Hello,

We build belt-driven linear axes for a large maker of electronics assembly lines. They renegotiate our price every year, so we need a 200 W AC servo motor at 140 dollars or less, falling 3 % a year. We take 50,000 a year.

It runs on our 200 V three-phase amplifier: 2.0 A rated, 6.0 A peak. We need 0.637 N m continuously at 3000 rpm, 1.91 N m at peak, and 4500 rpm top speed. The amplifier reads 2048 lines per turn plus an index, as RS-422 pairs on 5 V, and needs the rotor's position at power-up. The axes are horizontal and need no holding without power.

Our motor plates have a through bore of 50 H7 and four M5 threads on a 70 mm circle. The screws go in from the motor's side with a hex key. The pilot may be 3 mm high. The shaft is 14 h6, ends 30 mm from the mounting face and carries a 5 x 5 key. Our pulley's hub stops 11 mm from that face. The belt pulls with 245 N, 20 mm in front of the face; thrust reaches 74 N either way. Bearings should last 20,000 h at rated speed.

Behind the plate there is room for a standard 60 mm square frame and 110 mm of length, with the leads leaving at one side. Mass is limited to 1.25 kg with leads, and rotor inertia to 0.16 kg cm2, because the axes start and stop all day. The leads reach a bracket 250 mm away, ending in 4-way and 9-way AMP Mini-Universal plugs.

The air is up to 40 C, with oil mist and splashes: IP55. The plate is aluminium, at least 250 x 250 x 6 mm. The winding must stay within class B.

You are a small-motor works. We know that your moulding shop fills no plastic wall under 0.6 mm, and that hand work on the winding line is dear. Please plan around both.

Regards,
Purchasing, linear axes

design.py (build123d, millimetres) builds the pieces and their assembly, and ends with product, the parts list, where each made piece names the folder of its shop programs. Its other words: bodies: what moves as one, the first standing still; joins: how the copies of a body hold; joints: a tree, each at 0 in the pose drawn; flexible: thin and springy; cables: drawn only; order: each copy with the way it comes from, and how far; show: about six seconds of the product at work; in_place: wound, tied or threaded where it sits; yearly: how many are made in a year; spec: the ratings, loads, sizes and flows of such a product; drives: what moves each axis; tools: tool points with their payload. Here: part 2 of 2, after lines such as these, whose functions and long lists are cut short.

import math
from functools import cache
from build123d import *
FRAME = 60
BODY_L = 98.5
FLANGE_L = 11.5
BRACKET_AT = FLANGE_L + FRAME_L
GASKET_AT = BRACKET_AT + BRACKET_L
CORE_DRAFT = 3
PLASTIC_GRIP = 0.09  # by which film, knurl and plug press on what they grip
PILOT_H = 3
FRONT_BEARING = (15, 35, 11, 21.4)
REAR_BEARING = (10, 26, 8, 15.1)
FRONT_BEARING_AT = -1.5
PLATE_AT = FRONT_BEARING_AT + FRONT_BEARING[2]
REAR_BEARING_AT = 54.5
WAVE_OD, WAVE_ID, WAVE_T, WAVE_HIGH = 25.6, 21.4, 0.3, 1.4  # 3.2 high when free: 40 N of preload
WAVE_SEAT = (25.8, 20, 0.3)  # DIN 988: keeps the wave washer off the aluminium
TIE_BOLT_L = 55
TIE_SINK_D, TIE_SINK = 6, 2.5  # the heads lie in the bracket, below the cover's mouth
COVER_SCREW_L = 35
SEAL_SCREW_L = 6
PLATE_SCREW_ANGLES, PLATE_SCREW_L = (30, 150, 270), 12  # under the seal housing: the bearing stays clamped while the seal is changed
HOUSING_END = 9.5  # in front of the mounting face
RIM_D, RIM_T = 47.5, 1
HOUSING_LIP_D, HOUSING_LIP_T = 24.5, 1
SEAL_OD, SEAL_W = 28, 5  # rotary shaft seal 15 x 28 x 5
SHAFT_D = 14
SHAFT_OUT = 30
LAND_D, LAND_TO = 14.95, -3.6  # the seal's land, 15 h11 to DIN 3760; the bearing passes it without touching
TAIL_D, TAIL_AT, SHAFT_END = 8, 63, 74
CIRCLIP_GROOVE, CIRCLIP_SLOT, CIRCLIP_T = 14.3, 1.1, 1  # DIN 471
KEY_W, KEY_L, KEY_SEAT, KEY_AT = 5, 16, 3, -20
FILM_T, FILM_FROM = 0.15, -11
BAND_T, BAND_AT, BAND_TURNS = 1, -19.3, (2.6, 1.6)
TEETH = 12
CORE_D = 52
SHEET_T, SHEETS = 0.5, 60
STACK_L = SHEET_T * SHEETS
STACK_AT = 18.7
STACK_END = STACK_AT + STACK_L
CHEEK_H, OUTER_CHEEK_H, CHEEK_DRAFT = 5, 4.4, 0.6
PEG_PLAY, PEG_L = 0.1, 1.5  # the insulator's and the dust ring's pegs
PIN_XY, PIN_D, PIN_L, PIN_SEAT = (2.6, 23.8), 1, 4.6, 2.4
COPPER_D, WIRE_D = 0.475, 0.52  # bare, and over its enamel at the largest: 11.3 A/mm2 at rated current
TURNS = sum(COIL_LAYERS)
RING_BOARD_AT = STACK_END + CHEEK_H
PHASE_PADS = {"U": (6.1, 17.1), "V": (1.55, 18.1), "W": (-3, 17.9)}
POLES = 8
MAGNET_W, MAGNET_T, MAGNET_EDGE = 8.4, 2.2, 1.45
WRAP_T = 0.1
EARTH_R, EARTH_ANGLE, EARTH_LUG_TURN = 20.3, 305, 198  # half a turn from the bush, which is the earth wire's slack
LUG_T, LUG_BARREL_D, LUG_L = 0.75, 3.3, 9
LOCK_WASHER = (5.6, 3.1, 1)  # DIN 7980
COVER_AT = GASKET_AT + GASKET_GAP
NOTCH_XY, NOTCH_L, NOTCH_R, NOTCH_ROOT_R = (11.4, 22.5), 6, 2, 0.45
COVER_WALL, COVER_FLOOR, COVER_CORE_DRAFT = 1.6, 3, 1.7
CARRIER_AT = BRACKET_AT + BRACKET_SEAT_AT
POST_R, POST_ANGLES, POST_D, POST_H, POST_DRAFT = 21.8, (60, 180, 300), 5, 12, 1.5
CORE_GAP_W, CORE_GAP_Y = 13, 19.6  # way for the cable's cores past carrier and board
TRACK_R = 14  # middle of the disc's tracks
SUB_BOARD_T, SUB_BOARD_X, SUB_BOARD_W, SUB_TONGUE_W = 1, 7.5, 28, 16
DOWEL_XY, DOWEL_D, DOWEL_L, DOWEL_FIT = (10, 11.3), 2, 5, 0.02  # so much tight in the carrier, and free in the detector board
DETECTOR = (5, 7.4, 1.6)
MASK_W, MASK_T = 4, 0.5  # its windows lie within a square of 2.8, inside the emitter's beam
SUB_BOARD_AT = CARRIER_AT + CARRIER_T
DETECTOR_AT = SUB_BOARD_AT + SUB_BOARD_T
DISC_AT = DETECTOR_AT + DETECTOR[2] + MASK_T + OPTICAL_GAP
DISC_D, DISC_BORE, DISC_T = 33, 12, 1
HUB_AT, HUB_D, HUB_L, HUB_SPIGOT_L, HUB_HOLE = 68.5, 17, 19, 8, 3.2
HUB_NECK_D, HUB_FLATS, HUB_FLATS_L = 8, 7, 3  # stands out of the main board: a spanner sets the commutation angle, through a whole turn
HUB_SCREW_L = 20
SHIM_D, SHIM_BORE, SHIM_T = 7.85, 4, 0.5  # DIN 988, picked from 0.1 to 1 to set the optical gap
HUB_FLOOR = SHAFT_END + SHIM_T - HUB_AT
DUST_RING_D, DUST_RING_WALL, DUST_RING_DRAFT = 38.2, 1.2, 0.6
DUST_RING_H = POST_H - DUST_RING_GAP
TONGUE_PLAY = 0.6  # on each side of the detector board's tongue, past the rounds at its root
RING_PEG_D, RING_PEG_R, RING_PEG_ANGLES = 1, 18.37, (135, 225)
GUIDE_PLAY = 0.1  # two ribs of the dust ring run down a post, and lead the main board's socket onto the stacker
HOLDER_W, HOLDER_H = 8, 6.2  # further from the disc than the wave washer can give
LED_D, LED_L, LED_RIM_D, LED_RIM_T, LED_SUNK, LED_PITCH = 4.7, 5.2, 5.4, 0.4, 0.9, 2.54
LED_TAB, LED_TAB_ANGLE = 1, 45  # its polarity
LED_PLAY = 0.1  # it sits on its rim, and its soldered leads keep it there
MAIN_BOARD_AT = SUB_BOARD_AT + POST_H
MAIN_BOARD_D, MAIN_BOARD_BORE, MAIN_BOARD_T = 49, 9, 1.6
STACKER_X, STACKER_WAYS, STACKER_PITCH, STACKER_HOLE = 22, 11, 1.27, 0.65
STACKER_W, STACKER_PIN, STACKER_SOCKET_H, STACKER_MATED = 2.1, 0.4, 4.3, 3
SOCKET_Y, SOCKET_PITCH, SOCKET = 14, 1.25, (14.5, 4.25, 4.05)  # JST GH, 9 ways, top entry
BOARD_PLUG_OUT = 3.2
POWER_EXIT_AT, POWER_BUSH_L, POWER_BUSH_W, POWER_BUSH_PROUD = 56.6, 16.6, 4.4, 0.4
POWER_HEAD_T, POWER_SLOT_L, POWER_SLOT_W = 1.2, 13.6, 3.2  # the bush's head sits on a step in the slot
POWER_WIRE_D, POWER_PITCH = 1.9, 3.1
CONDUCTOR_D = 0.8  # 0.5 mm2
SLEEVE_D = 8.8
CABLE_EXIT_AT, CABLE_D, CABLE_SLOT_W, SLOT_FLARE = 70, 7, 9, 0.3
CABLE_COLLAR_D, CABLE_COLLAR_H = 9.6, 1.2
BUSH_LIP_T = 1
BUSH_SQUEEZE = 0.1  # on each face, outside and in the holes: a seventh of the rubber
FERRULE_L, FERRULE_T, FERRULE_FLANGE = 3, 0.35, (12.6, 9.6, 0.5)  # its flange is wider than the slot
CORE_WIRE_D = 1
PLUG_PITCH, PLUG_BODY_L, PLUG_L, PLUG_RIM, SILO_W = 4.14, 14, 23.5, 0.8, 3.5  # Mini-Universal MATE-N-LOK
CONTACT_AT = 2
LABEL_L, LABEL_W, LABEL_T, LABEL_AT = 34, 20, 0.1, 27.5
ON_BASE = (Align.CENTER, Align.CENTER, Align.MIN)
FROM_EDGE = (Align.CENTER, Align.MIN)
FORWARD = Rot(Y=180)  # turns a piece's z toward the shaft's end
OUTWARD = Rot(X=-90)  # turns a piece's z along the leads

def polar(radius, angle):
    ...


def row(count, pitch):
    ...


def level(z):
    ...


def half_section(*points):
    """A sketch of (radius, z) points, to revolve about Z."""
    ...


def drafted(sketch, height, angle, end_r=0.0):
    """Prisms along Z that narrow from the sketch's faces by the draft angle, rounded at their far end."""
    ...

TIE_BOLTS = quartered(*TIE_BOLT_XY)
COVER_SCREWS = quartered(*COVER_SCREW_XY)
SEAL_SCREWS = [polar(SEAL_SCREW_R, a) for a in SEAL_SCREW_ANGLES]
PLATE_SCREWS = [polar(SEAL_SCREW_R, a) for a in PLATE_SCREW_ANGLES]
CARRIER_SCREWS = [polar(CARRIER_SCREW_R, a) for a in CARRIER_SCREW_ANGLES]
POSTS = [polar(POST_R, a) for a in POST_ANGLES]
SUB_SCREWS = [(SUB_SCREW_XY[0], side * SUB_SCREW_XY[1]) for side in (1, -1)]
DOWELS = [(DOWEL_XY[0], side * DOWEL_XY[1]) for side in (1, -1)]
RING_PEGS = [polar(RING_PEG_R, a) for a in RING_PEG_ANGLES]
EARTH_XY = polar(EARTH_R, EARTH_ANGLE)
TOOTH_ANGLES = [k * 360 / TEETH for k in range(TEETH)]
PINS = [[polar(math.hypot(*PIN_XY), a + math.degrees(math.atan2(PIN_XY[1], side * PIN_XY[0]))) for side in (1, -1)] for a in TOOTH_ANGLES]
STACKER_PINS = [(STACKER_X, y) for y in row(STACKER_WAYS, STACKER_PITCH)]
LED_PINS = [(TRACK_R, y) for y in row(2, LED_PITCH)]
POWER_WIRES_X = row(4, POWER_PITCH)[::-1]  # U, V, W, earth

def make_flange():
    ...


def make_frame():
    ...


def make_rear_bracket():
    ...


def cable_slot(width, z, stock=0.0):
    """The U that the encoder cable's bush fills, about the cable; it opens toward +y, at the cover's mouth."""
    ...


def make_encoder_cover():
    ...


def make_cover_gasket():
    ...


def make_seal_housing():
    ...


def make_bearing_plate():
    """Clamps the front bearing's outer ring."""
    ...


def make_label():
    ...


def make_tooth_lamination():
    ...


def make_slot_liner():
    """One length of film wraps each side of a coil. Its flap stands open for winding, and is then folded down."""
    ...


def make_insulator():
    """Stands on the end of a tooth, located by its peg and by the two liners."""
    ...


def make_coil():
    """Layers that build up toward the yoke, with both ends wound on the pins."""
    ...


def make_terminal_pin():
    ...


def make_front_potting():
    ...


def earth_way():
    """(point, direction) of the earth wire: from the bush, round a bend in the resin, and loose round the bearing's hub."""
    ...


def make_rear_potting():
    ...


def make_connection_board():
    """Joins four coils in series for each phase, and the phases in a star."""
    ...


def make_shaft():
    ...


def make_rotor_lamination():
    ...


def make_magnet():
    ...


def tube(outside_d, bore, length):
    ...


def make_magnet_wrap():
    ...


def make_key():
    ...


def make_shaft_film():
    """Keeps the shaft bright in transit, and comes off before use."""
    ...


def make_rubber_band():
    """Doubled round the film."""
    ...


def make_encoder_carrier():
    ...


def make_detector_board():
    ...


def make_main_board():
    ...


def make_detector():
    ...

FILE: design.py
def make_slit_mask():
    with BuildPart() as mask:
        Box(MASK_W, MASK_W, MASK_T, align=ON_BASE)
    return mask.part


def make_code_disc():
    return tube(DISC_D, DISC_BORE, DISC_T)


HUB_SPIGOT_R = DISC_BORE / 2 - 0.03  # room to centre the disc's tracks on the bore
HUB_OUTSIDE = [
    (HUB_NECK_D / 2 - 0.3, HUB_L), (HUB_NECK_D / 2, HUB_L - 0.3), (HUB_NECK_D / 2, HUB_SPIGOT_L), (HUB_SPIGOT_R - 0.3, HUB_SPIGOT_L), (HUB_SPIGOT_R, HUB_SPIGOT_L - 0.3),
    (HUB_SPIGOT_R, DISC_AT - HUB_AT), (HUB_D / 2, DISC_AT - HUB_AT), (HUB_D / 2, 0),
]
HUB_BORE = [(TAIL_D / 2 + 0.3, 0), (TAIL_D / 2 + 0.005, 0.3), (TAIL_D / 2 + 0.005, HUB_FLOOR), (HUB_HOLE / 2, HUB_FLOOR)]


def make_disc_hub():
    with BuildPart() as hub:
        revolve(half_section(*HUB_OUTSIDE, *HUB_BORE, (HUB_HOLE / 2, HUB_L)), Axis.Z)
        with BuildSketch(level(HUB_L)):
            Rectangle(HUB_D, HUB_D)
            Rectangle(HUB_D, HUB_FLATS, mode=Mode.SUBTRACT)
        extrude(amount=-HUB_FLATS_L, mode=Mode.SUBTRACT)
    return hub.part


@cache
def dust_ring_room():
    """The hollow of the dust ring, with a gap for the detector board."""
    with BuildPart() as room:
        with BuildSketch():
            Circle(DUST_RING_D / 2 - DUST_RING_WALL)
        extrude(amount=DUST_RING_H, taper=DUST_RING_DRAFT)
        with BuildSketch():
            Rectangle(DUST_RING_D / 2 + 1, SUB_TONGUE_W + 2 * TONGUE_PLAY, align=(Align.MIN, Align.CENTER))
        extrude(amount=SUB_BOARD_T, taper=CORE_DRAFT)
        with BuildSketch(level(DUST_RING_H)):  # the emitter's holder reaches in over the disc
            with Locations((TRACK_R - HOLDER_W / 2, 0)):
                RectangleRounded(2 * HOLDER_W, HOLDER_W, 2.5, align=(Align.MIN, Align.CENTER))
        extrude(amount=-HOLDER_H, taper=1, mode=Mode.SUBTRACT)
    return room.part


def make_dust_ring():
    with BuildPart() as ring:
        with BuildSketch():
            Circle(DUST_RING_D / 2)
        extrude(amount=DUST_RING_H, taper=DUST_RING_DRAFT)
        with BuildSketch(mode=Mode.PRIVATE) as guides:
            Rectangle(POST_R + 1, POST_D + 2 * (GUIDE_PLAY + DUST_RING_WALL), align=(Align.MAX, Align.CENTER))
            Rectangle(2 * DUST_RING_D, POST_D + 2 * GUIDE_PLAY, mode=Mode.SUBTRACT)
        add(drafted(guides.sketch, DUST_RING_H, DUST_RING_DRAFT))
        add(dust_ring_room(), mode=Mode.SUBTRACT)
        with Locations(level(DUST_RING_H)), Locations(*RING_PEGS):
            Cylinder(RING_PEG_D / 2, PEG_L, align=ON_BASE)
        chamfer([edge for face in ring.faces().group_by(Axis.Z)[-1] for edge in face.edges()], 0.2)
        with Locations(Pos(TRACK_R, 0, DUST_RING_H) * Rot(Z=LED_TAB_ANGLE)):
            CounterBoreHole((LED_D + LED_PLAY) / 2, LED_RIM_D / 2 + 0.15, LED_SUNK, HOLDER_H)
            Box(LED_RIM_D / 2 + LED_TAB + 0.15, LED_TAB + 0.2, LED_SUNK, align=(Align.MIN, Align.CENTER, Align.MAX), mode=Mode.SUBTRACT)
    return ring.part


def make_emitter():
    """TO-46 can with a lens, which looks toward -z; its rim lies on z = 0."""
    with BuildPart() as emitter:
        Cylinder(LED_D / 2, LED_L, align=(Align.CENTER, Align.CENTER, Align.MAX))
        fillet(emitter.faces().sort_by(Axis.Z)[0].edges(), 1.8)
        Cylinder(LED_RIM_D / 2, LED_RIM_T, align=ON_BASE)
        with Locations(Rot(Z=LED_TAB_ANGLE)):
            Box(LED_RIM_D / 2 + LED_TAB, LED_TAB, LED_RIM_T, align=(Align.MIN, Align.CENTER, Align.MIN))
        with Locations(*[(0, y) for _, y in LED_PINS]):
            Cylinder(0.25, LED_SUNK + MAIN_BOARD_T + 1, align=ON_BASE)
    return emitter.part


def make_board_stacker():
    """Stands on the detector board, and plugs into the main board's socket."""
    mouth = POST_H - SUB_BOARD_T - STACKER_SOCKET_H
    with BuildPart() as stacker:
        with Locations((0, 0, 0), (0, 0, mouth - 2.8)):
            Box(STACKER_W, STACKER_WAYS * STACKER_PITCH, 2.5, align=ON_BASE)
        with Locations(*[(0, y, -SUB_BOARD_T - 1) for _, y in STACKER_PINS]):
            Box(STACKER_PIN, STACKER_PIN, 1 + SUB_BOARD_T + mouth + STACKER_MATED, align=ON_BASE)
    return stacker.part


def make_stacker_socket():
    """Its tails go through the board at z = 0; each opening has a funnel."""
    with BuildPart() as socket:
        Box(STACKER_W, STACKER_WAYS * STACKER_PITCH, STACKER_SOCKET_H, align=ON_BASE)
        with Locations(*[(0, y) for _, y in STACKER_PINS]):
            Box(STACKER_PIN, STACKER_PIN, MAIN_BOARD_T + 0.7, align=(Align.CENTER, Align.CENTER, Align.MAX))
            with Locations(level(STACKER_SOCKET_H)):
                Box(STACKER_PIN, STACKER_PIN, STACKER_MATED + 1, align=(Align.CENTER, Align.CENTER, Align.MAX), mode=Mode.SUBTRACT)
                Cone(0.1, 0.55, 0.5, align=(Align.CENTER, Align.CENTER, Align.MAX), mode=Mode.SUBTRACT)
    return socket.part


def board_plug_outline(z, grip=0.0):
    with BuildSketch(level(z)) as outline:
        Rectangle(SOCKET[0] - 2 + grip, SOCKET[1] - 1.6 + grip)
        with Locations((0, -SOCKET[1] / 2 + 0.35)):
            Rectangle(5, 1, align=FROM_EDGE)  # the key
    return outline.sketch


def make_board_socket():
    with BuildPart() as socket:
        Box(*SOCKET, align=ON_BASE)
        extrude(board_plug_outline(1), SOCKET[2], mode=Mode.SUBTRACT)
    return socket.part


def make_board_plug():
    with BuildPart() as plug:
        extrude(board_plug_outline(1, PLASTIC_GRIP), SOCKET[2] + BOARD_PLUG_OUT - 1)
        with Locations(*[(x, 0, SOCKET[2] + BOARD_PLUG_OUT) for x in row(9, SOCKET_PITCH)]):
            Hole(CORE_WIRE_D / 2, 3)
    return plug.part


# ---------------------------------------------------------------- leads

POWER_STEP_Y = FRAME / 2 - POWER_HEAD_T
POWER_SLOT_Y = math.sqrt((CORE_D / 2) ** 2 - (POWER_SLOT_L / 2 + BUSH_SQUEEZE) ** 2)  # where the slot's ends meet the bore


def make_power_bush():
    """Is pressed into the frame's slot, down to its head; z points out along the wires, from the motor's axis."""
    with BuildPart() as bush:
        with BuildSketch(level(POWER_STEP_Y)):
            SlotOverall(POWER_SLOT_L + 2 * BUSH_SQUEEZE, POWER_SLOT_W + 2 * BUSH_SQUEEZE)
        extrude(amount=POWER_SLOT_Y - POWER_STEP_Y - 1)
        Cylinder(CORE_D / 2, 2 * POWER_BUSH_W, rotation=(90, 0, 0), mode=Mode.SUBTRACT)  # flush with the bore
        with BuildSketch(level(POWER_STEP_Y)):
            SlotOverall(POWER_BUSH_L + 2 * BUSH_SQUEEZE, POWER_BUSH_W + 2 * BUSH_SQUEEZE)
        extrude(amount=POWER_HEAD_T + POWER_BUSH_PROUD)
        fillet(bush.faces().sort_by(Axis.Z)[-1].edges(), 0.35)
        with Locations(*[(x, 0, FRAME / 2) for x in POWER_WIRES_X]):
            Cylinder(POWER_WIRE_D / 2 - BUSH_SQUEEZE, FRAME / 2, mode=Mode.SUBTRACT)
    return bush.part


CABLE_LIP_Y = FRAME / 2 - COVER_WALL - 0.2 - BUSH_LIP_T


def make_cable_bush():
    """Slides into the cover's slot, and is shut in by the gasket."""
    with BuildPart() as bush:
        extrude(cable_slot(CABLE_SLOT_W + 2.4, CABLE_LIP_Y), BUSH_LIP_T, dir=(0, 0, 1))
        extrude(cable_slot(CABLE_SLOT_W + 2 * BUSH_SQUEEZE, CABLE_LIP_Y), FRAME / 2 - CABLE_LIP_Y, dir=(0, 0, 1))
        with Locations(level(FRAME / 2)):
            Cylinder(CABLE_COLLAR_D / 2, CABLE_COLLAR_H, align=ON_BASE)
            fillet(bush.faces().sort_by(Axis.Z)[-1].edges(), 0.5)
            Hole(CABLE_D / 2 - BUSH_SQUEEZE)
    return bush.part


def make_cable_ferrule():
    """Crimped on the jacket behind the bush, against a pull on the cable; its flange lies in the carrier's fork, against a twist."""
    with BuildPart() as ferrule:
        Cylinder(CABLE_D / 2 + FERRULE_T - BUSH_SQUEEZE, FERRULE_L, align=ON_BASE)
        with BuildSketch(level(FERRULE_L)):
            RectangleRounded(*FERRULE_FLANGE[:2], 0.6)
        extrude(amount=-FERRULE_FLANGE[2])
        Hole(CABLE_D / 2 - BUSH_SQUEEZE)
    return ferrule.part


def plug_cavities(ways):
    return [(x, y) for y in row(ways, PLUG_PITCH)[::-1] for x in row(ways, PLUG_PITCH)]


def plug_housing(ways):
    """ways x ways cavities; the wires enter at z = 0, and the latch is on +y."""
    side = ways * PLUG_PITCH + 2 * PLUG_RIM
    with BuildPart() as plug:
        with BuildSketch():
            RectangleRounded(side, side, 0.4)
        extrude(amount=PLUG_BODY_L)
        Box(side, side + 1.2, 1, align=ON_BASE)  # finger grips
        with BuildSketch(level(PLUG_BODY_L)):
            with Locations(*plug_cavities(ways)):
                RectangleRounded(SILO_W, SILO_W, 0.7)
        extrude(amount=PLUG_L - PLUG_BODY_L)
        with BuildSketch(Plane.YZ):  # the latch rocks on a web
            with Locations((side / 2, 0)):
                Polygon((0, 11), (1.6, 11), (2.2, 5.5), (3.3, 5.5), (2.7, 12), (2.5, 19), (1.6, 19.8), (0.6, 18), (1.5, 18), (1.5, 12.6), (0, 12.6), align=None)
        extrude(amount=2, both=True)
        with Locations(*plug_cavities(ways)):
            Cylinder(1.5, 11, align=ON_BASE, mode=Mode.SUBTRACT)
            Hole(1.1)
        with Locations(level(PLUG_L)), Locations(*plug_cavities(ways)):
            Hole(1.4, PLUG_L - 13)
    return plug.part


def make_power_plug():
    return plug_housing(2)


def make_encoder_plug():
    return plug_housing(3)


def make_contact():
    """Crimp barrels, stop, lances and pin, as it lies in a plug."""
    with BuildPart() as contact:
        revolve(half_section(
            (1.1, CONTACT_AT), (1.35, CONTACT_AT), (1.35, 5), (0.9, 5.6), (0.9, 9.8), (1.4, 10.4), (1.4, 11), (1.1, 11), (1.1, 13), (1.38, 13),
            (1, 15), (0.7, 15.5), (0.7, 21.5), (0.3, 22.3), (0, 22.3), (0, 4.8), (1.1, 4.8)), Axis.Z)
    return contact.part


def make_earth_lug():
    with BuildPart() as lug:
        with BuildSketch():
            Circle(2.85)
            Rectangle(4.8, 0.85 * LUG_BARREL_D, align=(Align.MIN, Align.CENTER))
            Circle(1.6, mode=Mode.SUBTRACT)
        extrude(amount=LUG_T)
        with BuildSketch(Plane.YZ.offset(LUG_L)):
            with Locations((0, LUG_BARREL_D / 2)):
                Circle(LUG_BARREL_D / 2)
                Circle(POWER_WIRE_D / 2, mode=Mode.SUBTRACT)
        extrude(amount=-4.8)
    return lug.part


# ---------------------------------------------------------------- standard parts

def ball_track(bore, outside, width, play=0.0):
    with BuildPart() as track:
        with Locations(level(width / 2)):
            Torus((bore + outside) / 4, 0.14 * (outside - bore) + play)
    return track.part


def make_inner_ring(bore, outside, width, split_d):
    with BuildPart() as ring:
        add(tube(split_d, bore, width))
        chamfer(ring.edges().filter_by(GeomType.CIRCLE).sort_by(SortBy.RADIUS)[:2], 0.3)
        add(ball_track(bore, outside, width, 0.02), mode=Mode.SUBTRACT)
    return ring.part


def make_outer_ring(bore, outside, width, split_d):
    with BuildPart() as ring:
        add(tube(outside, split_d + 0.5, width))
        chamfer(ring.edges().filter_by(GeomType.CIRCLE).sort_by(SortBy.RADIUS)[-2:], 0.3)
        add(ball_track(bore, outside, width))
        with Locations((0, 0, 0), (0, 0, width)):
            Cylinder(0.42 * outside, 0.5, mode=Mode.SUBTRACT)
    return ring.part


def make_oil_seal():
    """As it lies on its land. The closed side is on z = 0; the spring side faces +z."""
    r, h, w = LAND_D / 2, (SEAL_OD - LAND_D) / 2, SEAL_W
    case = [(0.93, 0), (1, 0.1), (1, 0.9), (0.95, 1), (0.76, 1), (0.72, 0.95), (0.72, 0.28)]
    lip = [(0.36, 0.28), (0.29, 0.42), (0.3, 0.56), (0.42, 0.6), (0.42, 0.72), (0.36, 0.88), (0.3, 0.95), (0.23, 0.95), (0, 0.72), (0.2, 0.34), (0.2, 0.26), (0, 0.18), (0, 0.12), (0.22, 0)]
    with BuildPart() as seal:
        revolve(half_section(*[(r + a * h, b * w) for a, b in case], *[(r + a * w, b * w) for a, b in lip]), Axis.Z)
    return seal.part


def make_wave_washer():
    wave = (WAVE_HIGH - WAVE_T) / 2
    rims = [Edge.make_spline([(*polar(d / 2, a), wave + wave * math.cos(math.radians(3 * a))) for a in range(0, 360, 10)], periodic=True) for d in (WAVE_ID, WAVE_OD)]
    with BuildPart() as washer:
        extrude(Face.make_surface_from_curves(*rims), amount=WAVE_T, dir=(0, 0, 1))
    return washer.part


def make_shim():
    return tube(SHIM_D, SHIM_BORE, SHIM_T)


def make_spring_seat():
    return tube(*WAVE_SEAT)


def make_lock_washer():
    """Pressed flat."""
    with BuildPart() as washer:
        add(tube(*LOCK_WASHER))
        Box(LOCK_WASHER[0], 0.3, LOCK_WASHER[2], align=(Align.MAX, Align.CENTER, Align.MIN), mode=Mode.SUBTRACT)
    return washer.part


def make_dowel():
    with BuildPart() as dowel:
        Cylinder(DOWEL_D / 2, DOWEL_L, align=ON_BASE)
        chamfer(dowel.edges().filter_by(GeomType.CIRCLE), 0.2)
    return dowel.part


def make_circlip():
    inner, lug, band, hole, lug_w, gap = CIRCLIP_GROOVE / 2, 3.6, 2.2, 1.7, 3.4, 3.3
    across = (gap + lug_w) / 2
    down = math.sqrt((inner + lug - hole) ** 2 - across**2)
    with BuildPart() as ring:
        with BuildSketch() as flat:
            with Locations((0, 0.2 * band)):
                Circle(inner + 0.8 * band)
            with Locations((-across, -0.6 * inner), (across, -0.6 * inner)):
                Rectangle(lug_w, inner + lug, align=(Align.CENTER, Align.MAX))
            Circle(inner + lug, mode=Mode.INTERSECT)
            Circle(inner, mode=Mode.SUBTRACT)
            Rectangle(gap, inner + 2 * lug, align=(Align.CENTER, Align.MAX), mode=Mode.SUBTRACT)
            fillet(flat.vertices(), 0.15 * band)
            with Locations((-across, -down), (across, -down)):
                Circle(hole / 2, mode=Mode.SUBTRACT)
        extrude(amount=CIRCLIP_T)
    return ring.part


# Head diameter, head height, rounding of the head, hexagon across flats (none: a cross recess)
SCREW_HEADS = {
    ("ISO4762", 2.5): (4.5, 2.5, 0.25, 2), ("ISO4762", 3): (5.5, 3, 0.3, 2.5), ("ISO7380", 2.5): (4.7, 1.4, 1.15, 1.5), ("ISO7380", 3): (5.7, 1.65, 1.4, 2),
    ("ISO7045", 2): (4, 1.6, 0.9, None), ("ISO7045", 2.5): (5, 2.1, 1.15, None), ("ISO7045", 3): (5.6, 2.4, 1.3, None),
}


def make_screw(standard, d, length):
    head_d, head_h, rounding, hexagon = SCREW_HEADS[standard, d]
    with BuildPart() as screw:
        Cylinder(head_d / 2, head_h, align=ON_BASE)
        fillet(screw.faces().sort_by(Axis.Z)[-1].edges(), rounding)
        Cylinder(d / 2, length, align=(Align.CENTER, Align.CENTER, Align.MAX))
        chamfer(screw.faces().sort_by(Axis.Z)[0].edges(), 0.12 * d)
        with BuildSketch(level(head_h)):
            if hexagon:
                RegularPolygon(hexagon / 2, 6, major_radius=False)
            else:
                Rectangle(head_d / 2, d / 4)
                Rectangle(d / 4, head_d / 2)
        extrude(amount=-0.55 * head_h, mode=Mode.SUBTRACT)
    return screw.part


# ---------------------------------------------------------------- places

AXIS_Z = FRAME / 2
MOTOR = Plane((0, 0, AXIS_Z), x_dir=(0, -1, 0), z_dir=(-1, 0, 0))


def at(depth, xy=(0, 0), turn=0):
    return MOTOR.location * Pos(*xy, depth) * Rot(Z=turn)


def spot(x, y, depth):
    return MOTOR.from_local_coords((x, y, depth))


def plug_place(position, heading, roll):
    """Wire end at position, pointing along heading; roll 0 has the latch on its left."""
    return Pos(*position) * Rot(Z=heading) * Rot(X=roll) * Plane((0, 0, 0), x_dir=(0, 0, -1), z_dir=(1, 0, 0)).location


ENCODER_PLUG = plug_place((-115.7, 33.9, 1.5 * PLUG_PITCH + PLUG_RIM), 85, 0)
POWER_PLUG = plug_place((-140.7, 28.3, 7.65), 102, -50)
LUG = at(BRACKET_AT, EARTH_XY, EARTH_LUG_TURN) * Rot(X=180)
SHEET_DEPTHS = [STACK_AT + k * SHEET_T for k in range(SHEETS)]
BOARD_TOP = MAIN_BOARD_AT + MAIN_BOARD_T

CABLE_WAY = [
    (-68.4, -4.8, 75.4), (-63.2, -14.9, 83), (-54.9, -26.9, 83.6), (-47.6, -40, 77.4), (-40.6, -55.1, 70.2), (-36.4, -68.5, 65.3), (-36.7, -82.8, 55.2), (-44.2, -89.5, 45.7),
    (-56.5, -88.4, 36.9), (-72.7, -78.3, 31.3), (-88.2, -63.8, 22), (-100.1, -45.4, 14), (-107.6, -26.5, 8), (-110.4, -15.3, 6), (-114.7, 0.8, 5),
]
SHRINK_END = (-116.7, 8.5, 5)
SLEEVE_WAY = [
    (-46.1, -7.2, 71), (-40, -17.2, 72), (-32.7, -28.9, 70), (-24.5, -43.7, 63.8), (-17.7, -62.1, 55.1), (-16.8, -80.3, 44.4), (-24.7, -91.6, 34.5), (-39.5, -94.9, 24.1),
    (-57.9, -88.8, 17.1), (-77.9, -75.8, 11), (-95.8, -59.3, 7), (-108.7, -40.7, 5), (-120.9, -19.4, 5), (-130.4, 0.2, 5), (-137.4, 17, 6.5),
]
UP, DOWN, TO_FRONT, TO_REAR = Vector(0, 0, 1), Vector(0, 0, -1), Vector(1, 0, 0), Vector(-1, 0, 0)


def smooth(points):
    """Each point with the direction of a smooth line through its neighbours."""
    points = [Vector(p) for p in points]
    legs = [(b - a).normalized() for a, b in zip(points, points[1:])]
    return [(p, (a + b).normalized()) for p, a, b in zip(points, legs[:1] + legs, legs + legs[-1:])]


def lead(d, colour, stations):
    return {"d": d, "finish": colour, "through": [["stator", [round(v, 2) for v in p], [round(v, 3) for v in way]] for p, way in stations]}


def station(place, *point, sign=1):
    """A point in a piece's own coordinates, with the direction of that piece's z."""
    return (place * Pos(*point)).position, Plane(place).z_dir * sign


def in_motor(point, way):
    return spot(*point), spot(*way) - MOTOR.origin


def stripped_at(k):
    """Where a phase wire's insulation ends, short of its pad, and the wire's direction there."""
    pad = Vector(*list(PHASE_PADS.values())[k], POWER_EXIT_AT)
    way = (Vector(POWER_WIRES_X[k], CORE_D / 2, POWER_EXIT_AT) - pad).normalized()
    return in_motor(pad + way * 3 * CONDUCTOR_D, way)


def bare_end(k):
    """Hooks into the connection board."""
    return lead(CONDUCTOR_D, "zinc steel", [(spot(*list(PHASE_PADS.values())[k], POWER_EXIT_AT - 3 * CONDUCTOR_D), TO_REAR), stripped_at(k)])


def power_wire(k, colour):
    """From the connection board or the earth lug, through resin, bush and sleeve, to contact k + 1."""
    x = POWER_WIRES_X[k]
    if k < 3:
        inside = [stripped_at(k), (spot(x, CORE_D / 2 + 0.5, POWER_EXIT_AT), UP)]
    else:
        inside = [station(LUG * Pos(0, 0, LUG_BARREL_D / 2) * Rot(Y=90), 0, 0, z) for z in (LUG_L - 3, LUG_L)]
        inside += [in_motor(p, -way) for p, way in reversed(earth_way())]
    aside, lift = ((-2.6, -0.4), (-0.9, 1), (0.9, -1), (2.6, 0.4))[k]
    sleeved = [(p + UP.cross(way).normalized() * aside + UP * lift, way) for p, way in smooth(SLEEVE_WAY)[:-1]]
    cavity = plug_cavities(2)[k]
    return lead(POWER_WIRE_D, colour, [*inside, (spot(x, FRAME / 2, POWER_EXIT_AT), UP), *sleeved, station(POWER_PLUG, *cavity, 0), station(POWER_PLUG, *cavity, CONTACT_AT + 2)])


def cable_cores(k, colour):
    """Core k + 1 of the encoder cable where it is bare: inside the cover, and at the plug."""
    across, along = row(3, CORE_WIRE_D + 0.1)[k // 3], row(3, CORE_WIRE_D + 0.1)[k % 3]
    x, past, top = row(9, SOCKET_PITCH)[k], CORE_GAP_Y + 1.4, BOARD_TOP + SOCKET[2] + BOARD_PLUG_OUT
    inside = [
        (spot(x, SOCKET_Y, top - 2), TO_REAR), (spot(x, SOCKET_Y, top), TO_REAR), (spot(x, (SOCKET_Y + past) / 2, top + (past - SOCKET_Y) / 2), UP),
        (spot(x, past, top), TO_FRONT), (spot(x, past, BOARD_TOP), TO_FRONT), (spot(across, past - 0.4, CABLE_EXIT_AT + along + 3.5), TO_FRONT),
        (spot(across, CABLE_LIP_Y - FERRULE_L, CABLE_EXIT_AT + along), UP),
    ]
    end, way = smooth([CABLE_WAY[-1], SHRINK_END])[-1]
    cavity = plug_cavities(3)[k]
    outside = [(end + Vector(across, 0, -along), way), station(ENCODER_PLUG, *cavity, -2), station(ENCODER_PLUG, *cavity, CONTACT_AT + 2)]
    return [lead(CORE_WIRE_D, colour, inside), lead(CORE_WIRE_D, colour, outside)]


def copies(name, count, first=1):
    return [f"{name}-{n}" for n in range(first, first + count)]


def put(names, way=None, travel=None):
    names = [names] if isinstance(names, str) else names
    return {"put": names, "from": list(way), "travel": travel} if way else {"put": names}


def tooth_sheets(k):
    return copies("Tooth lamination", SHEETS, k * SHEETS + 1)


def stacked(sheets):
    """What the die does at each stroke: it presses the new sheet into the stack. The finished stack is handled as one."""
    return [put(sheets[0]), *[put(sheet, TO_REAR, 2) for sheet in sheets[1:]]]


def wound_tooth(k):
    return [{"group": f"stack {k + 1}", "steps": stacked(tooth_sheets(k))}, {"group": f"tooth {k + 1}", "steps": [
        put(f"@stack {k + 1}"),
        *[put(f"Slot liner-{2 * k + n}", spot(*polar(side, TOOTH_ANGLES[k]), 0) - MOTOR.origin, 6) for n, side in ((1, -1), (2, 1))],
        put(f"Insulator-{2 * k + 1}", TO_FRONT, 4), put(f"Insulator-{2 * k + 2}", TO_REAR, 4),
        put(copies("Terminal pin", 2, 2 * k + 1), TO_REAR, 6), {"put": [f"Coil-{k + 1}"], "in_place": "wound"},
    ]}]


def loaded_plug(name, place, contacts):
    return {"group": name.lower(), "steps": [put(f"{name}-1"), put(contacts, -Plane(place).z_dir, PLUG_L + 2)]}


ROTOR_SHEETS = copies("Rotor lamination", SHEETS)
POWER_CONTACTS, ENCODER_CONTACTS = copies("Power contact", 4), copies("Encoder contact", 9)
CORE_COLOURS = ("#1f5a55", "#23407a", "#b8a020", "#1d5a35", "#6b6a25", "#1f7a45", "black", "#a01c20", "#d0601c")

if __name__ == "__main__":
    tooth_lamination, rotor_lamination = make_tooth_lamination(), make_rotor_lamination()
    insulator, coil, terminal_pin, magnet, contact = make_insulator(), make_coil(), make_terminal_pin(), make_magnet(), make_contact()
    slot_liner, dowel, plate_screw = make_slot_liner(), make_dowel(), make_screw("ISO4762", 2.5, PLATE_SCREW_L)
    tie_bolt, seal_screw = make_screw("ISO4762", 3, TIE_BOLT_L), make_screw("ISO7380", 2.5, SEAL_SCREW_L)
    cover_screw, carrier_screw = make_screw("ISO7045", 3, COVER_SCREW_L), make_screw("ISO7045", 2.5, 8)
    detector_screw, board_screw = make_screw("ISO7045", 2, 3), make_screw("ISO7045", 2, 6)
    assembly = Compound(children=[
        at(FLANGE_L) * make_frame(),  # Frame-1
        at(0) * make_flange(),  # Flange-1
        at(BRACKET_AT) * make_rear_bracket(),  # Rear bracket-1
        at(GASKET_AT) * make_cover_gasket(),  # Cover gasket-1
        at(COVER_AT) * make_encoder_cover(),  # Encoder cover-1
        Pos(-LABEL_AT, 0, FRAME) * make_label(),  # Label-1
        at(-PILOT_H) * make_seal_housing(),  # Seal housing-1
        at(HOUSING_LIP_T + SEAL_W - HOUSING_END) * FORWARD * make_oil_seal(),  # Oil seal-1
        at(PLATE_AT) * make_bearing_plate(),  # Bearing plate-1
        *[at(-PILOT_H - RIM_T, xy) * FORWARD * seal_screw for xy in SEAL_SCREWS],  # Seal screw
        *[at(0, xy) * FORWARD * plate_screw for xy in PLATE_SCREWS],  # Plate screw
        *[at(GASKET_AT - TIE_SINK, xy) * tie_bolt for xy in TIE_BOLTS],  # Tie bolt
        *[at(BODY_L - NOTCH_L, xy) * cover_screw for xy in COVER_SCREWS],  # Cover screw
        *[at(depth, turn=a) * tooth_lamination for a in TOOTH_ANGLES for depth in SHEET_DEPTHS],  # Tooth lamination
        *[place * insulator for a in TOOTH_ANGLES for place in (at(STACK_AT, turn=a) * FORWARD, at(STACK_END, turn=a))],  # Insulator
        *[at(STACK_AT + STACK_L / 2, turn=a) * side * slot_liner for a in TOOTH_ANGLES for side in (FORWARD, Location())],  # Slot liner
        *[at(STACK_AT + STACK_L / 2, turn=a) * coil for a in TOOTH_ANGLES],  # Coil
        *[at(STACK_END + OUTER_CHEEK_H - PIN_SEAT, xy) * terminal_pin for pair in PINS for xy in pair],  # Terminal pin
        at(STACK_AT) * FORWARD * make_front_potting(),  # Front potting-1
        at(STACK_END) * make_rear_potting(),  # Rear potting-1
        at(RING_BOARD_AT) * make_connection_board(),  # Connection board-1
        at(0) * make_shaft(),  # Shaft-1
        *[at(depth) * rotor_lamination for depth in SHEET_DEPTHS],  # Rotor lamination
        *[at(STACK_AT, turn=k * 360 / POLES) * magnet for k in range(POLES)],  # Magnet
        at(STACK_AT) * make_magnet_wrap(),  # Magnet wrap-1
        Pos(-KEY_AT, 0, AXIS_Z - SHAFT_D / 2 + KEY_SEAT) * Rot(X=180) * make_key(),  # Key-1
        at(FILM_FROM) * make_shaft_film(),  # Shaft film-1
        at(BAND_AT) * make_rubber_band(),  # Rubber band-1
        at(FRONT_BEARING_AT) * make_inner_ring(*FRONT_BEARING),  # Front bearing inner ring-1
        at(FRONT_BEARING_AT) * make_outer_ring(*FRONT_BEARING),  # Front bearing outer ring-1

        at(REAR_BEARING_AT) * make_inner_ring(*REAR_BEARING),  # Rear bearing inner ring-1
        at(REAR_BEARING_AT) * make_outer_ring(*REAR_BEARING),  # Rear bearing outer ring-1
        at(FRONT_BEARING_AT - CIRCLIP_T) * make_circlip(),  # Circlip-1
        at(REAR_BEARING_AT + REAR_BEARING[2]) * make_wave_washer(),  # Wave washer-1
        at(REAR_BEARING_AT + REAR_BEARING[2] + WAVE_HIGH) * make_spring_seat(),  # Spring seat-1
        at(CARRIER_AT) * make_encoder_carrier(),  # Encoder carrier-1
        *[at(SUB_BOARD_AT, xy) * carrier_screw for xy in CARRIER_SCREWS],  # Carrier screw
        *[at(CARRIER_AT, xy) * dowel for xy in DOWELS],  # Detector dowel
        at(SUB_BOARD_AT) * make_detector_board(),  # Detector board-1
        *[at(DETECTOR_AT, xy) * detector_screw for xy in SUB_SCREWS],  # Detector screw
        at(DETECTOR_AT, (TRACK_R, 0)) * make_detector(),  # Photodiode array-1
        at(DETECTOR_AT + DETECTOR[2], (TRACK_R, 0)) * make_slit_mask(),  # Slit mask-1
        at(DETECTOR_AT, (STACKER_X, 0)) * make_board_stacker(),  # Board stacker-1
        at(SHAFT_END) * make_shim(),  # Shim-1
        at(HUB_AT) * make_disc_hub(),  # Disc hub-1
        at(DISC_AT) * make_code_disc(),  # Code disc-1
        at(HUB_AT + HUB_L) * make_screw("ISO4762", 3, HUB_SCREW_L),  # Hub screw-1
        at(MAIN_BOARD_AT - DUST_RING_H) * make_dust_ring(),  # Dust ring-1
        at(MAIN_BOARD_AT - LED_SUNK, (TRACK_R, 0)) * make_emitter(),  # Emitter-1
        at(MAIN_BOARD_AT) * make_main_board(),  # Main board-1
        at(MAIN_BOARD_AT, (STACKER_X, 0)) * FORWARD * make_stacker_socket(),  # Stacker socket-1
        *[at(BOARD_TOP, xy) * board_screw for xy in POSTS],  # Board screw
        at(BOARD_TOP, (0, SOCKET_Y)) * make_board_socket(),  # Board socket-1
        at(BOARD_TOP, (0, SOCKET_Y)) * make_board_plug(),  # Board plug-1
        at(POWER_EXIT_AT) * OUTWARD * make_power_bush(),  # Power bush-1
        at(CABLE_EXIT_AT) * OUTWARD * make_cable_bush(),  # Cable bush-1
        at(CABLE_EXIT_AT, (0, CABLE_LIP_Y - FERRULE_L)) * OUTWARD * make_cable_ferrule(),  # Cable ferrule-1
        LUG * make_earth_lug(),  # Earth lug-1
        LUG * Pos(0, 0, LUG_T) * make_lock_washer(),  # Lock washer-1
        LUG * Pos(0, 0, LUG_T + LOCK_WASHER[2]) * make_screw("ISO7380", 3, 6),  # Earth screw-1
        POWER_PLUG * make_power_plug(),  # Power plug-1
        ENCODER_PLUG * make_encoder_plug(),  # Encoder plug-1
        *[POWER_PLUG * Pos(*xy) * contact for xy in plug_cavities(2)],  # Power contact
        *[ENCODER_PLUG * Pos(*xy) * contact for xy in plug_cavities(3)],  # Encoder contact
    ])

product = {
    "name": "200 W AC servo motor, 60 mm frame",
    "yearly": 50000,
    "pieces": {
        "Frame": {"folder": "frame", "material": "aluminium 6063-T6", "finish": "black paint"},
        "Flange": {"folder": "flange", "material": "aluminium A380", "finish": "black paint"},
        "Rear bracket": {"folder": "rear_bracket", "material": "aluminium A380", "finish": "black paint"},
        "Encoder cover": {"folder": "encoder_cover", "material": "aluminium A380", "finish": "black paint"},
        "Cover gasket": {"folder": "cover_gasket", "material": "rubber NBR", "finish": "black rubber"},
        "Label": {"folder": "label", "material": "PET", "finish": "#dfe1e8 plastic"},
        "Seal housing": {"folder": "seal_housing", "material": "free-cutting steel 11SMnPb30", "finish": "zinc steel"},
        "Bearing plate": {"folder": "bearing_plate", "material": "structural steel S355", "finish": "zinc steel"},
        "Tooth lamination": {"folder": "tooth_lamination", "material": "electrical steel M400-50A", "finish": "steel"},
        "Insulator": {"folder": "insulator", "material": "PPS-GF40", "finish": "#c9b48a plastic"},
        "Slot liner": {"folder": "slot_liner", "material": "PET", "finish": "#f0eee6 plastic"},
        "Connection board": {"folder": "connection_board", "material": "FR4", "finish": "green plastic"},
        "Shaft": {"folder": "shaft", "material": "steel C45", "finish": "bright steel"},
        "Rotor lamination": {"folder": "rotor_lamination", "material": "electrical steel M400-50A", "finish": "steel"},
        "Encoder carrier": {"folder": "encoder_carrier", "material": "aluminium A380", "finish": "aluminium"},
        "Detector board": {"folder": "detector_board", "material": "FR4", "finish": "green plastic"},
        "Main board": {"folder": "main_board", "material": "FR4", "finish": "green plastic"},
        "Disc hub": {"folder": "disc_hub", "material": "aluminium 6061-T6", "finish": "aluminium"},
        "Dust ring": {"folder": "dust_ring", "material": "PBT-GF30", "finish": "black plastic"},
        "Power bush": {"folder": "power_bush", "material": "rubber NBR", "finish": "black rubber"},
        "Cable bush": {"folder": "cable_bush", "material": "rubber NBR", "finish": "black rubber"},
        "Coil": {"bought": f"enamelled copper wire {COPPER_D} mm, class F, {TURNS} turns", "material": "copper", "finish": "copper", "grams": 7.9},
        "Terminal pin": {"bought": f"knurled terminal pin {PIN_D} x {PIN_L}, tinned brass", "material": "brass", "finish": "zinc steel", "grams": 0.03},
        "Front potting": {"bought": "filled epoxy potting resin, class F, front end", "material": "epoxy resin", "finish": "#4a3524 plastic", "grams": 2.7},
        "Rear potting": {"bought": "filled epoxy potting resin, class F, rear end", "material": "epoxy resin", "finish": "#4a3524 plastic", "grams": 6.8},
        "Magnet": {"bought": f"sintered NdFeB arc magnet N42SH {MAGNET_W} x {MAGNET_T} x {STACK_L:g}, nickel plated", "material": "neodymium", "finish": "chrome", "grams": 3.7},
        "Magnet wrap": {"bought": f"glass fibre banding tape {WRAP_T} mm with epoxy", "material": "glass fibre", "finish": "clear", "grams": 0.5},
        "Front bearing inner ring": {"bought": "BEARING 6202", "grams": 11},
        "Front bearing outer ring": {"bought": "BEARING 6202", "grams": 34},
        "Rear bearing inner ring": {"bought": "BEARING 6000", "grams": 5},
        "Rear bearing outer ring": {"bought": "BEARING 6000", "grams": 14},
        "Oil seal": {"bought": "rotary shaft seal 15 x 28 x 5, type AS, FKM", "material": "rubber FKM", "finish": "black rubber", "grams": 5},
        "Circlip": {"bought": "shaft circlip DIN 471 15 x 1, groove 14.3 x 1.1", "material": "spring steel", "finish": "blackened spring steel", "grams": 0.718},
        "Wave washer": {"bought": "wave spring washer for bearing 6000, 25.6 x 21.4 x 0.3, 40 N", "material": "spring steel", "finish": "bright steel", "grams": 0.365, "flexible": True},
        "Spring seat": {"bought": "shim ring 20 x 26 x 0.3, steel, DIN 988", "material": "steel", "finish": "bright steel", "grams": 0.49},
        "Shim": {"bought": "shim ring 4 x 8 x 0.5, steel, DIN 988", "material": "steel", "finish": "bright steel", "grams": 0.148},
        "Lock washer": {"bought": "spring lock washer M3, DIN 7980, square section, 3.1 x 5.6 x 1", "material": "spring steel", "finish": "zinc steel", "grams": 0.102},
        "Key": {"bought": "parallel key DIN6885 A 5 x 5 x 16, steel C45", "material": "steel C45", "finish": "bright steel", "grams": 2.93},
        "Shaft film": {"bought": "polyethylene film 0.15 mm", "material": "LDPE", "finish": "clear", "grams": 0.15, "flexible": True},
        "Rubber band": {"bought": "rubber band 30 x 1", "material": "rubber NR", "finish": "#a8841e plastic", "grams": 0.2},
        "Code disc": {"bought": "glass code disc 33 x 12 x 1, 2048 lines, index and 8-pole tracks", "material": "glass", "finish": "clear", "grams": 1.9},
        "Slit mask": {"bought": "glass slit mask for 2048 lines, A and B with their inverses interleaved", "material": "glass", "finish": "chrome", "grams": 0.02},
        "Photodiode array": {"bought": "photodiode array, 9 cells, common cathode", "material": "epoxy", "finish": "dark grey plastic", "grams": 0.1},
        "Emitter": {"bought": "point-source infrared encoder LED 880 nm 20 mA, TO-46 with collimating lens, beam 4.2 mm, +-2 deg", "material": "steel", "finish": "brass", "grams": 0.3},
        "Board stacker": {"bought": "board stacking pin header 1x11, 1.27 mm pitch, 6.4 mm", "material": "PA6", "finish": "black plastic", "grams": 0.4},
        "Stacker socket": {"bought": "pin header, female 1x11, 1.27 mm pitch, 4.3 mm high", "material": "PBT", "finish": "black plastic", "grams": 0.15},
        "Board socket": {"bought": "socket JST BM09B-GHS-TBT, 9 ways", "material": "PA6", "finish": "#e8dcc0 plastic", "grams": 0.3},
        "Board plug": {"bought": "plug JST GHR-09V-S, 9 ways", "material": "PBT", "finish": "orange plastic", "grams": 0.3},
        "Power plug": {"bought": "plug housing AMP 172167-1, 4 ways, 600 V 9 A", "material": "PA6", "finish": "#e4e3da plastic", "grams": 1.5},
        "Encoder plug": {"bought": "plug housing AMP 172169-1, 9 ways", "material": "PA6", "finish": "#e4e3da plastic", "grams": 2.9},
        "Power contact": {"bought": "crimp pin contact AMP 170360-1, 0.3-0.9 mm2", "material": "brass", "finish": "zinc steel", "grams": 0.2},
        "Encoder contact": {"bought": "crimp pin contact AMP 170359-1, 0.12-0.3 mm2", "material": "brass", "finish": "zinc steel", "grams": 0.2},
        "Earth lug": {"bought": "bare crimp ring terminal M3, 0.5-1.5 mm2", "material": "copper", "finish": "zinc steel", "grams": 0.4},
        "Cable ferrule": {"bought": "brass crimp flange for 7 mm cable, rectangular flange 12.6 x 9.6", "material": "brass", "finish": "brass", "grams": 0.5},
        "Tie bolt": {"bought": f"ISO4762 M3x{TIE_BOLT_L}", "finish": "blackened steel"},
        "Cover screw": {"bought": f"ISO7045 M3x{COVER_SCREW_L}", "finish": "blackened steel"},
        "Seal screw": {"bought": f"ISO7380 M2.5x{SEAL_SCREW_L}", "finish": "blackened steel"},
        "Plate screw": {"bought": f"ISO4762 M2.5x{PLATE_SCREW_L}", "finish": "blackened steel"},
        "Detector dowel": {"bought": f"ISO2338 {DOWEL_D}x{DOWEL_L}"},
        "Carrier screw": {"bought": "ISO7045 M2.5x8"},
        "Detector screw": {"bought": "ISO7045 M2x3"},
        "Board screw": {"bought": "ISO7045 M2x6"},
        "Hub screw": {"bought": f"ISO4762 M3x{HUB_SCREW_L}"},
        "Earth screw": {"bought": "ISO7380 M3x6"},
    },
    "bodies": {
        "stator": ["Frame-1"],
        "rotor": [
            "Shaft-1", *ROTOR_SHEETS, *copies("Magnet", POLES), "Magnet wrap-1", "Key-1", "Shaft film-1", "Rubber band-1", "Circlip-1",
            "Front bearing inner ring-1", "Rear bearing inner ring-1", "Shim-1", "Disc hub-1", "Code disc-1", "Hub screw-1",
        ],
    },
    "joins": [
        # The interlocks hold each stack together
        *[[a, b, "press"] for sheets in (*map(tooth_sheets, range(TEETH)), ROTOR_SHEETS) for a, b in zip(sheets, sheets[1:])],
        *[[tooth_sheets(k)[SHEETS // 2], tooth_sheets((k + 1) % TEETH)[SHEETS // 2], "weld"] for k in range(TEETH)],
        *[[tooth_sheets(k)[end], resin, "glue"] for k in range(TEETH) for end, resin in ((0, "Front potting-1"), (-1, "Rear potting-1"))],
        *[[f"Coil-{k // 2 + 1}", f"Insulator-{k + 1}", "tie"] for k in range(2 * TEETH)],
        *[[f"Slot liner-{k + 1}", f"Coil-{k // 2 + 1}", "glue"] for k in range(2 * TEETH)],  # by the resin
        *[[f"Terminal pin-{k + 1}", other, how] for k in range(2 * TEETH) for other, how in (
            (f"Insulator-{k // 2 * 2 + 2}", "press"), (f"Coil-{k // 2 + 1}", "solder"), ("Connection board-1", "solder"))],
        ["Front potting-1", "Frame-1", "glue"], ["Rear potting-1", "Frame-1", "glue"], ["Rear potting-1", "Power bush-1", "glue"],
        ["Seal housing-1", "Flange-1", "glue"], ["Flange-1", "Frame-1", "glue"], ["Rear bracket-1", "Frame-1", "glue"],
        ["Hub screw-1", "Shaft-1", "glue"], *[[screw, "Bearing plate-1", "glue"] for screw in copies("Plate screw", 3)],
        *[[sheet, "Shaft-1", "press"] for sheet in ROTOR_SHEETS],
        *[[magnet, ROTOR_SHEETS[SHEETS // 2], "magnet"] for magnet in copies("Magnet", POLES)],
        *[["Magnet wrap-1", magnet, "glue"] for magnet in copies("Magnet", POLES)],
        ["Front bearing inner ring-1", "Shaft-1", "press"], ["Rear bearing inner ring-1", "Shaft-1", "press"], ["Circlip-1", "Shaft-1", "snap"],
        ["Key-1", "Shaft-1", "press"], ["Rubber band-1", "Shaft film-1", "tie"],
        ["Shaft film-1", "Shaft-1", "press"],
        ["Oil seal-1", "Seal housing-1", "press"], ["Label-1", "Frame-1", "glue"], ["Power bush-1", "Frame-1", "press"],
        ["Code disc-1", "Disc hub-1", "glue"], ["Slit mask-1", "Photodiode array-1", "glue"], ["Photodiode array-1", "Detector board-1", "solder"],
        ["Board stacker-1", "Detector board-1", "solder"], ["Stacker socket-1", "Main board-1", "solder"],
        ["Emitter-1", "Main board-1", "solder"], ["Dust ring-1", "Main board-1", "glue"],
        *[[dowel, "Encoder carrier-1", "press"] for dowel in copies("Detector dowel", 2)],
        ["Board socket-1", "Main board-1", "solder"],
        ["Board plug-1", "Board socket-1", "press"],  # its contacts grip and its latch holds it
        *[[c, "Power plug-1", "snap"] for c in POWER_CONTACTS], *[[c, "Encoder plug-1", "snap"] for c in ENCODER_CONTACTS],
    ],
    "joints": [{"name": "shaft", "type": "hinge", "on": "stator", "moves": "rotor", "at": [0, 0, AXIS_Z], "axis": [1, 0, 0]}],
    "drives": [{"joint": "shaft", "by": ["Coil-1", "Magnet-1"], "rated": 0.637, "peak": 1.91, "speed": 4500 * 6, "brake": False}],
    "tools": [{"on": "Shaft-1", "at": [-KEY_AT, 0, AXIS_Z], "payload_kg": 25}],
    # Supply, all from the servo amplifier, which also holds the fuses, the overload trip, the stop circuit and the dynamic brake:
    #   200 V three-phase, 2.0 A rated and 6.0 A peak: power plug 1 U (red), 2 V (white), 3 W (blue), 0.5 mm2, to the connection board;
    #     four coils in series a phase, in star, 1.9 ohms and 0.380 N m/A; 4 earth (green) to the lug on the rear bracket.
    #     At 2.0 A the copper takes 29 W, and iron, seal and bearings 12: on a plate 250 x 250 x 6 in air of 40 C, the frame runs at 80 C and the winding at 95
    #   5 V, 0.1 A: encoder plug 8 and 7 (0 V), to the main board, which feeds the emitter and, through the stacker;
    #     its line driver returns A on 1 and 2, B on 3 and 4, the index on 5 and 6; 9 is the shield
    "cables": [
        *[power_wire(k, f"{colour} plastic") for k, colour in enumerate(("#d8323a", "#dcdcea", "#1c5fc8", "#3fb4c4"))],
        *[bare_end(k) for k in range(len(PHASE_PADS))],
        lead(SLEEVE_D, "black plastic", [*smooth(SLEEVE_WAY), station(POWER_PLUG, 0, 0, -0.5)]),
        lead(CABLE_D, "#25272b rubber", [(spot(0, y, CABLE_EXIT_AT), UP) for y in (CABLE_LIP_Y - FERRULE_L, FRAME / 2 + CABLE_COLLAR_H)] + smooth([spot(0, FRAME / 2 + 3, CABLE_EXIT_AT), *CABLE_WAY])[1:]),
        lead(CABLE_D - 2, "black rubber", smooth([CABLE_WAY[-1], SHRINK_END])),  # heat-shrink
        *[part for k, colour in enumerate(CORE_COLOURS) for part in cable_cores(k, f"{colour} plastic")],
    ],
    "order": [
        *[group for k in range(TEETH) for group in wound_tooth(k)],
        {"group": "core", "steps": [put("@tooth 1"), *[put(f"@tooth {k + 1}", TO_REAR, 40) for k in range(1, TEETH)]]},  # closed on a mandrel, and welded
        put("Frame-1"),
        put("@core", TO_REAR, 50),  # into the frame at 170 C
        put("Connection board-1", TO_REAR, 15),
        put("Power bush-1", UP, 8),  # along the four wires
        {"put": ["Front potting-1", "Rear potting-1"], "in_place": "poured"},
        {"group": "seal", "steps": [put("Seal housing-1"), put("Oil seal-1", TO_REAR, 10)]},
        {"group": "rotor core", "steps": stacked(ROTOR_SHEETS)},
        {"group": "rotor", "steps": [
            put("Shaft-1"),
            put("@rotor core", TO_REAR, SHAFT_END - STACK_AT + 2),
            *[put(f"Magnet-{k + 1}", spot(*polar(1, 90 + k * 360 / POLES), 0) - MOTOR.origin, 6) for k in range(POLES)],
            {"put": ["Magnet wrap-1"], "in_place": "wound"},
            put(["Rear bearing inner ring-1", "Rear bearing outer ring-1"], TO_REAR, 25),
            put(["Front bearing inner ring-1", "Front bearing outer ring-1"], TO_FRONT, 45),
            put("Circlip-1", TO_FRONT, 32),
            put("Flange-1", TO_FRONT, 50),
            put("Bearing plate-1", TO_REAR, 70),
            put(copies("Plate screw", 3), TO_FRONT, 20),  # 0.4 N m each
            put("@seal", TO_FRONT, 32),
            put(copies("Seal screw", 3), TO_FRONT, 20),
        ]},
        # Magnetised only now. It goes in between centres, on the shaft's two centre holes; the rear centre
        # reaches through the bracket, and holds the magnets off the bore until the bracket is home
        put("@rotor", TO_FRONT, 80),
        {"group": "bracket", "steps": [
            put("Rear bracket-1"), put("Earth lug-1", TO_FRONT, 10), put("Lock washer-1", TO_FRONT, 10), put("Earth screw-1", TO_FRONT, 12),
            put("Spring seat-1", TO_FRONT, 14), put("Wave washer-1", TO_FRONT, 14),
        ]},
        put("@bracket", TO_REAR, 25),
        put(copies("Tie bolt", 4), TO_REAR, TIE_BOLT_L + 5),
        {"group": "detector", "steps": [put("Detector board-1"), put("Photodiode array-1", TO_REAR, 5), put("Board stacker-1", TO_REAR, 6)]},
        {"group": "carrier", "steps": [
            put("Encoder carrier-1"), put(copies("Detector dowel", 2), TO_REAR, 16), put("@detector", TO_REAR, 16), put(copies("Detector screw", 2), TO_REAR, 20),
            put("Slit mask-1", TO_REAR, 14),  # under a microscope, to 0.005 from the carrier's pilot bore, and cured there
        ]},
        put("@carrier", TO_REAR, 14),
        put(copies("Carrier screw", 2), TO_REAR, 22),
        {"group": "disc", "steps": [put("Disc hub-1"), put("Code disc-1", TO_REAR, 16)]},  # its tracks are centred on the bore to 0.005, and cured there
        put("Shim-1", TO_REAR, 10),  # picked to leave the optical gap between disc and mask
        put("@disc", TO_REAR, 18),
        {"group": "emitter", "steps": [put("Dust ring-1"), put("Emitter-1", TO_REAR, 10)]},
        {"group": "main board", "steps": [  # soldered, washed and tested on the bench; on the motor it only plugs on
            put("Main board-1"), put("Board socket-1", TO_REAR, 5), put("Stacker socket-1", TO_FRONT, 5), put("@emitter", TO_FRONT, 6),
        ]},
        put("@main board", TO_REAR, 22),
        put(copies("Board screw", 3), TO_REAR, 12),
        # Commutation: direct current from U to V pulls the rotor to its zero, where the shaft is clamped. With the encoder running,
        # a spanner on the hub's flats turns the disc to its index, and holds it while the screw is put in and tightened
        put("Hub screw-1", TO_REAR, HUB_SCREW_L + 5),
        put("Cover gasket-1", TO_REAR, 30),
        {"group": "cable end", "steps": [put("Cable bush-1"), put("Cable ferrule-1", DOWN, 5)]},
        put("@cable end", TO_REAR, 30),
        put("Board plug-1", TO_REAR, 8),
        put("Encoder cover-1", TO_REAR, 36),
        put(copies("Cover screw", 4), TO_REAR, COVER_SCREW_L + 8),
        loaded_plug("Power plug", POWER_PLUG, POWER_CONTACTS),
        put("@power plug", UP, 20),
        loaded_plug("Encoder plug", ENCODER_PLUG, ENCODER_CONTACTS),
        put("@encoder plug", UP, 20),
        put("Label-1", UP, 10),
        put("Key-1", DOWN, 8),
        {"put": ["Shaft film-1"], "in_place": "wound"},
        {"put": ["Rubber band-1"], "in_place": "wound"},
    ],
    "show": [
        {"move": {"shaft": 90}, "seconds": 0.6}, {"move": {"shaft": 180}, "seconds": 0.6}, {"move": {"shaft": 360}, "seconds": 0.8},
        {"move": {"shaft": 1440}, "seconds": 2.2, "steady": True}, {"move": {"shaft": 0}, "seconds": 2.2},
    ],
    "spec": {
        "grams": 1100,
        "volts": 200, "watts": 200, "ip": 55,
        "mates": [["Flange-1", "PCD 70"]],
        "loads": [
            {"on": "Shaft-1", "newtons": 245, "way": [0, 0, -1], "at": [-KEY_AT, 0, AXIS_Z]},
            {"on": "Shaft-1", "newtons": 74, "way": [-1, 0, 0], "at": [SHAFT_OUT, 0, AXIS_Z]},
            {"joint": "shaft", "newton_metres": 1.91},
        ],
    },
}
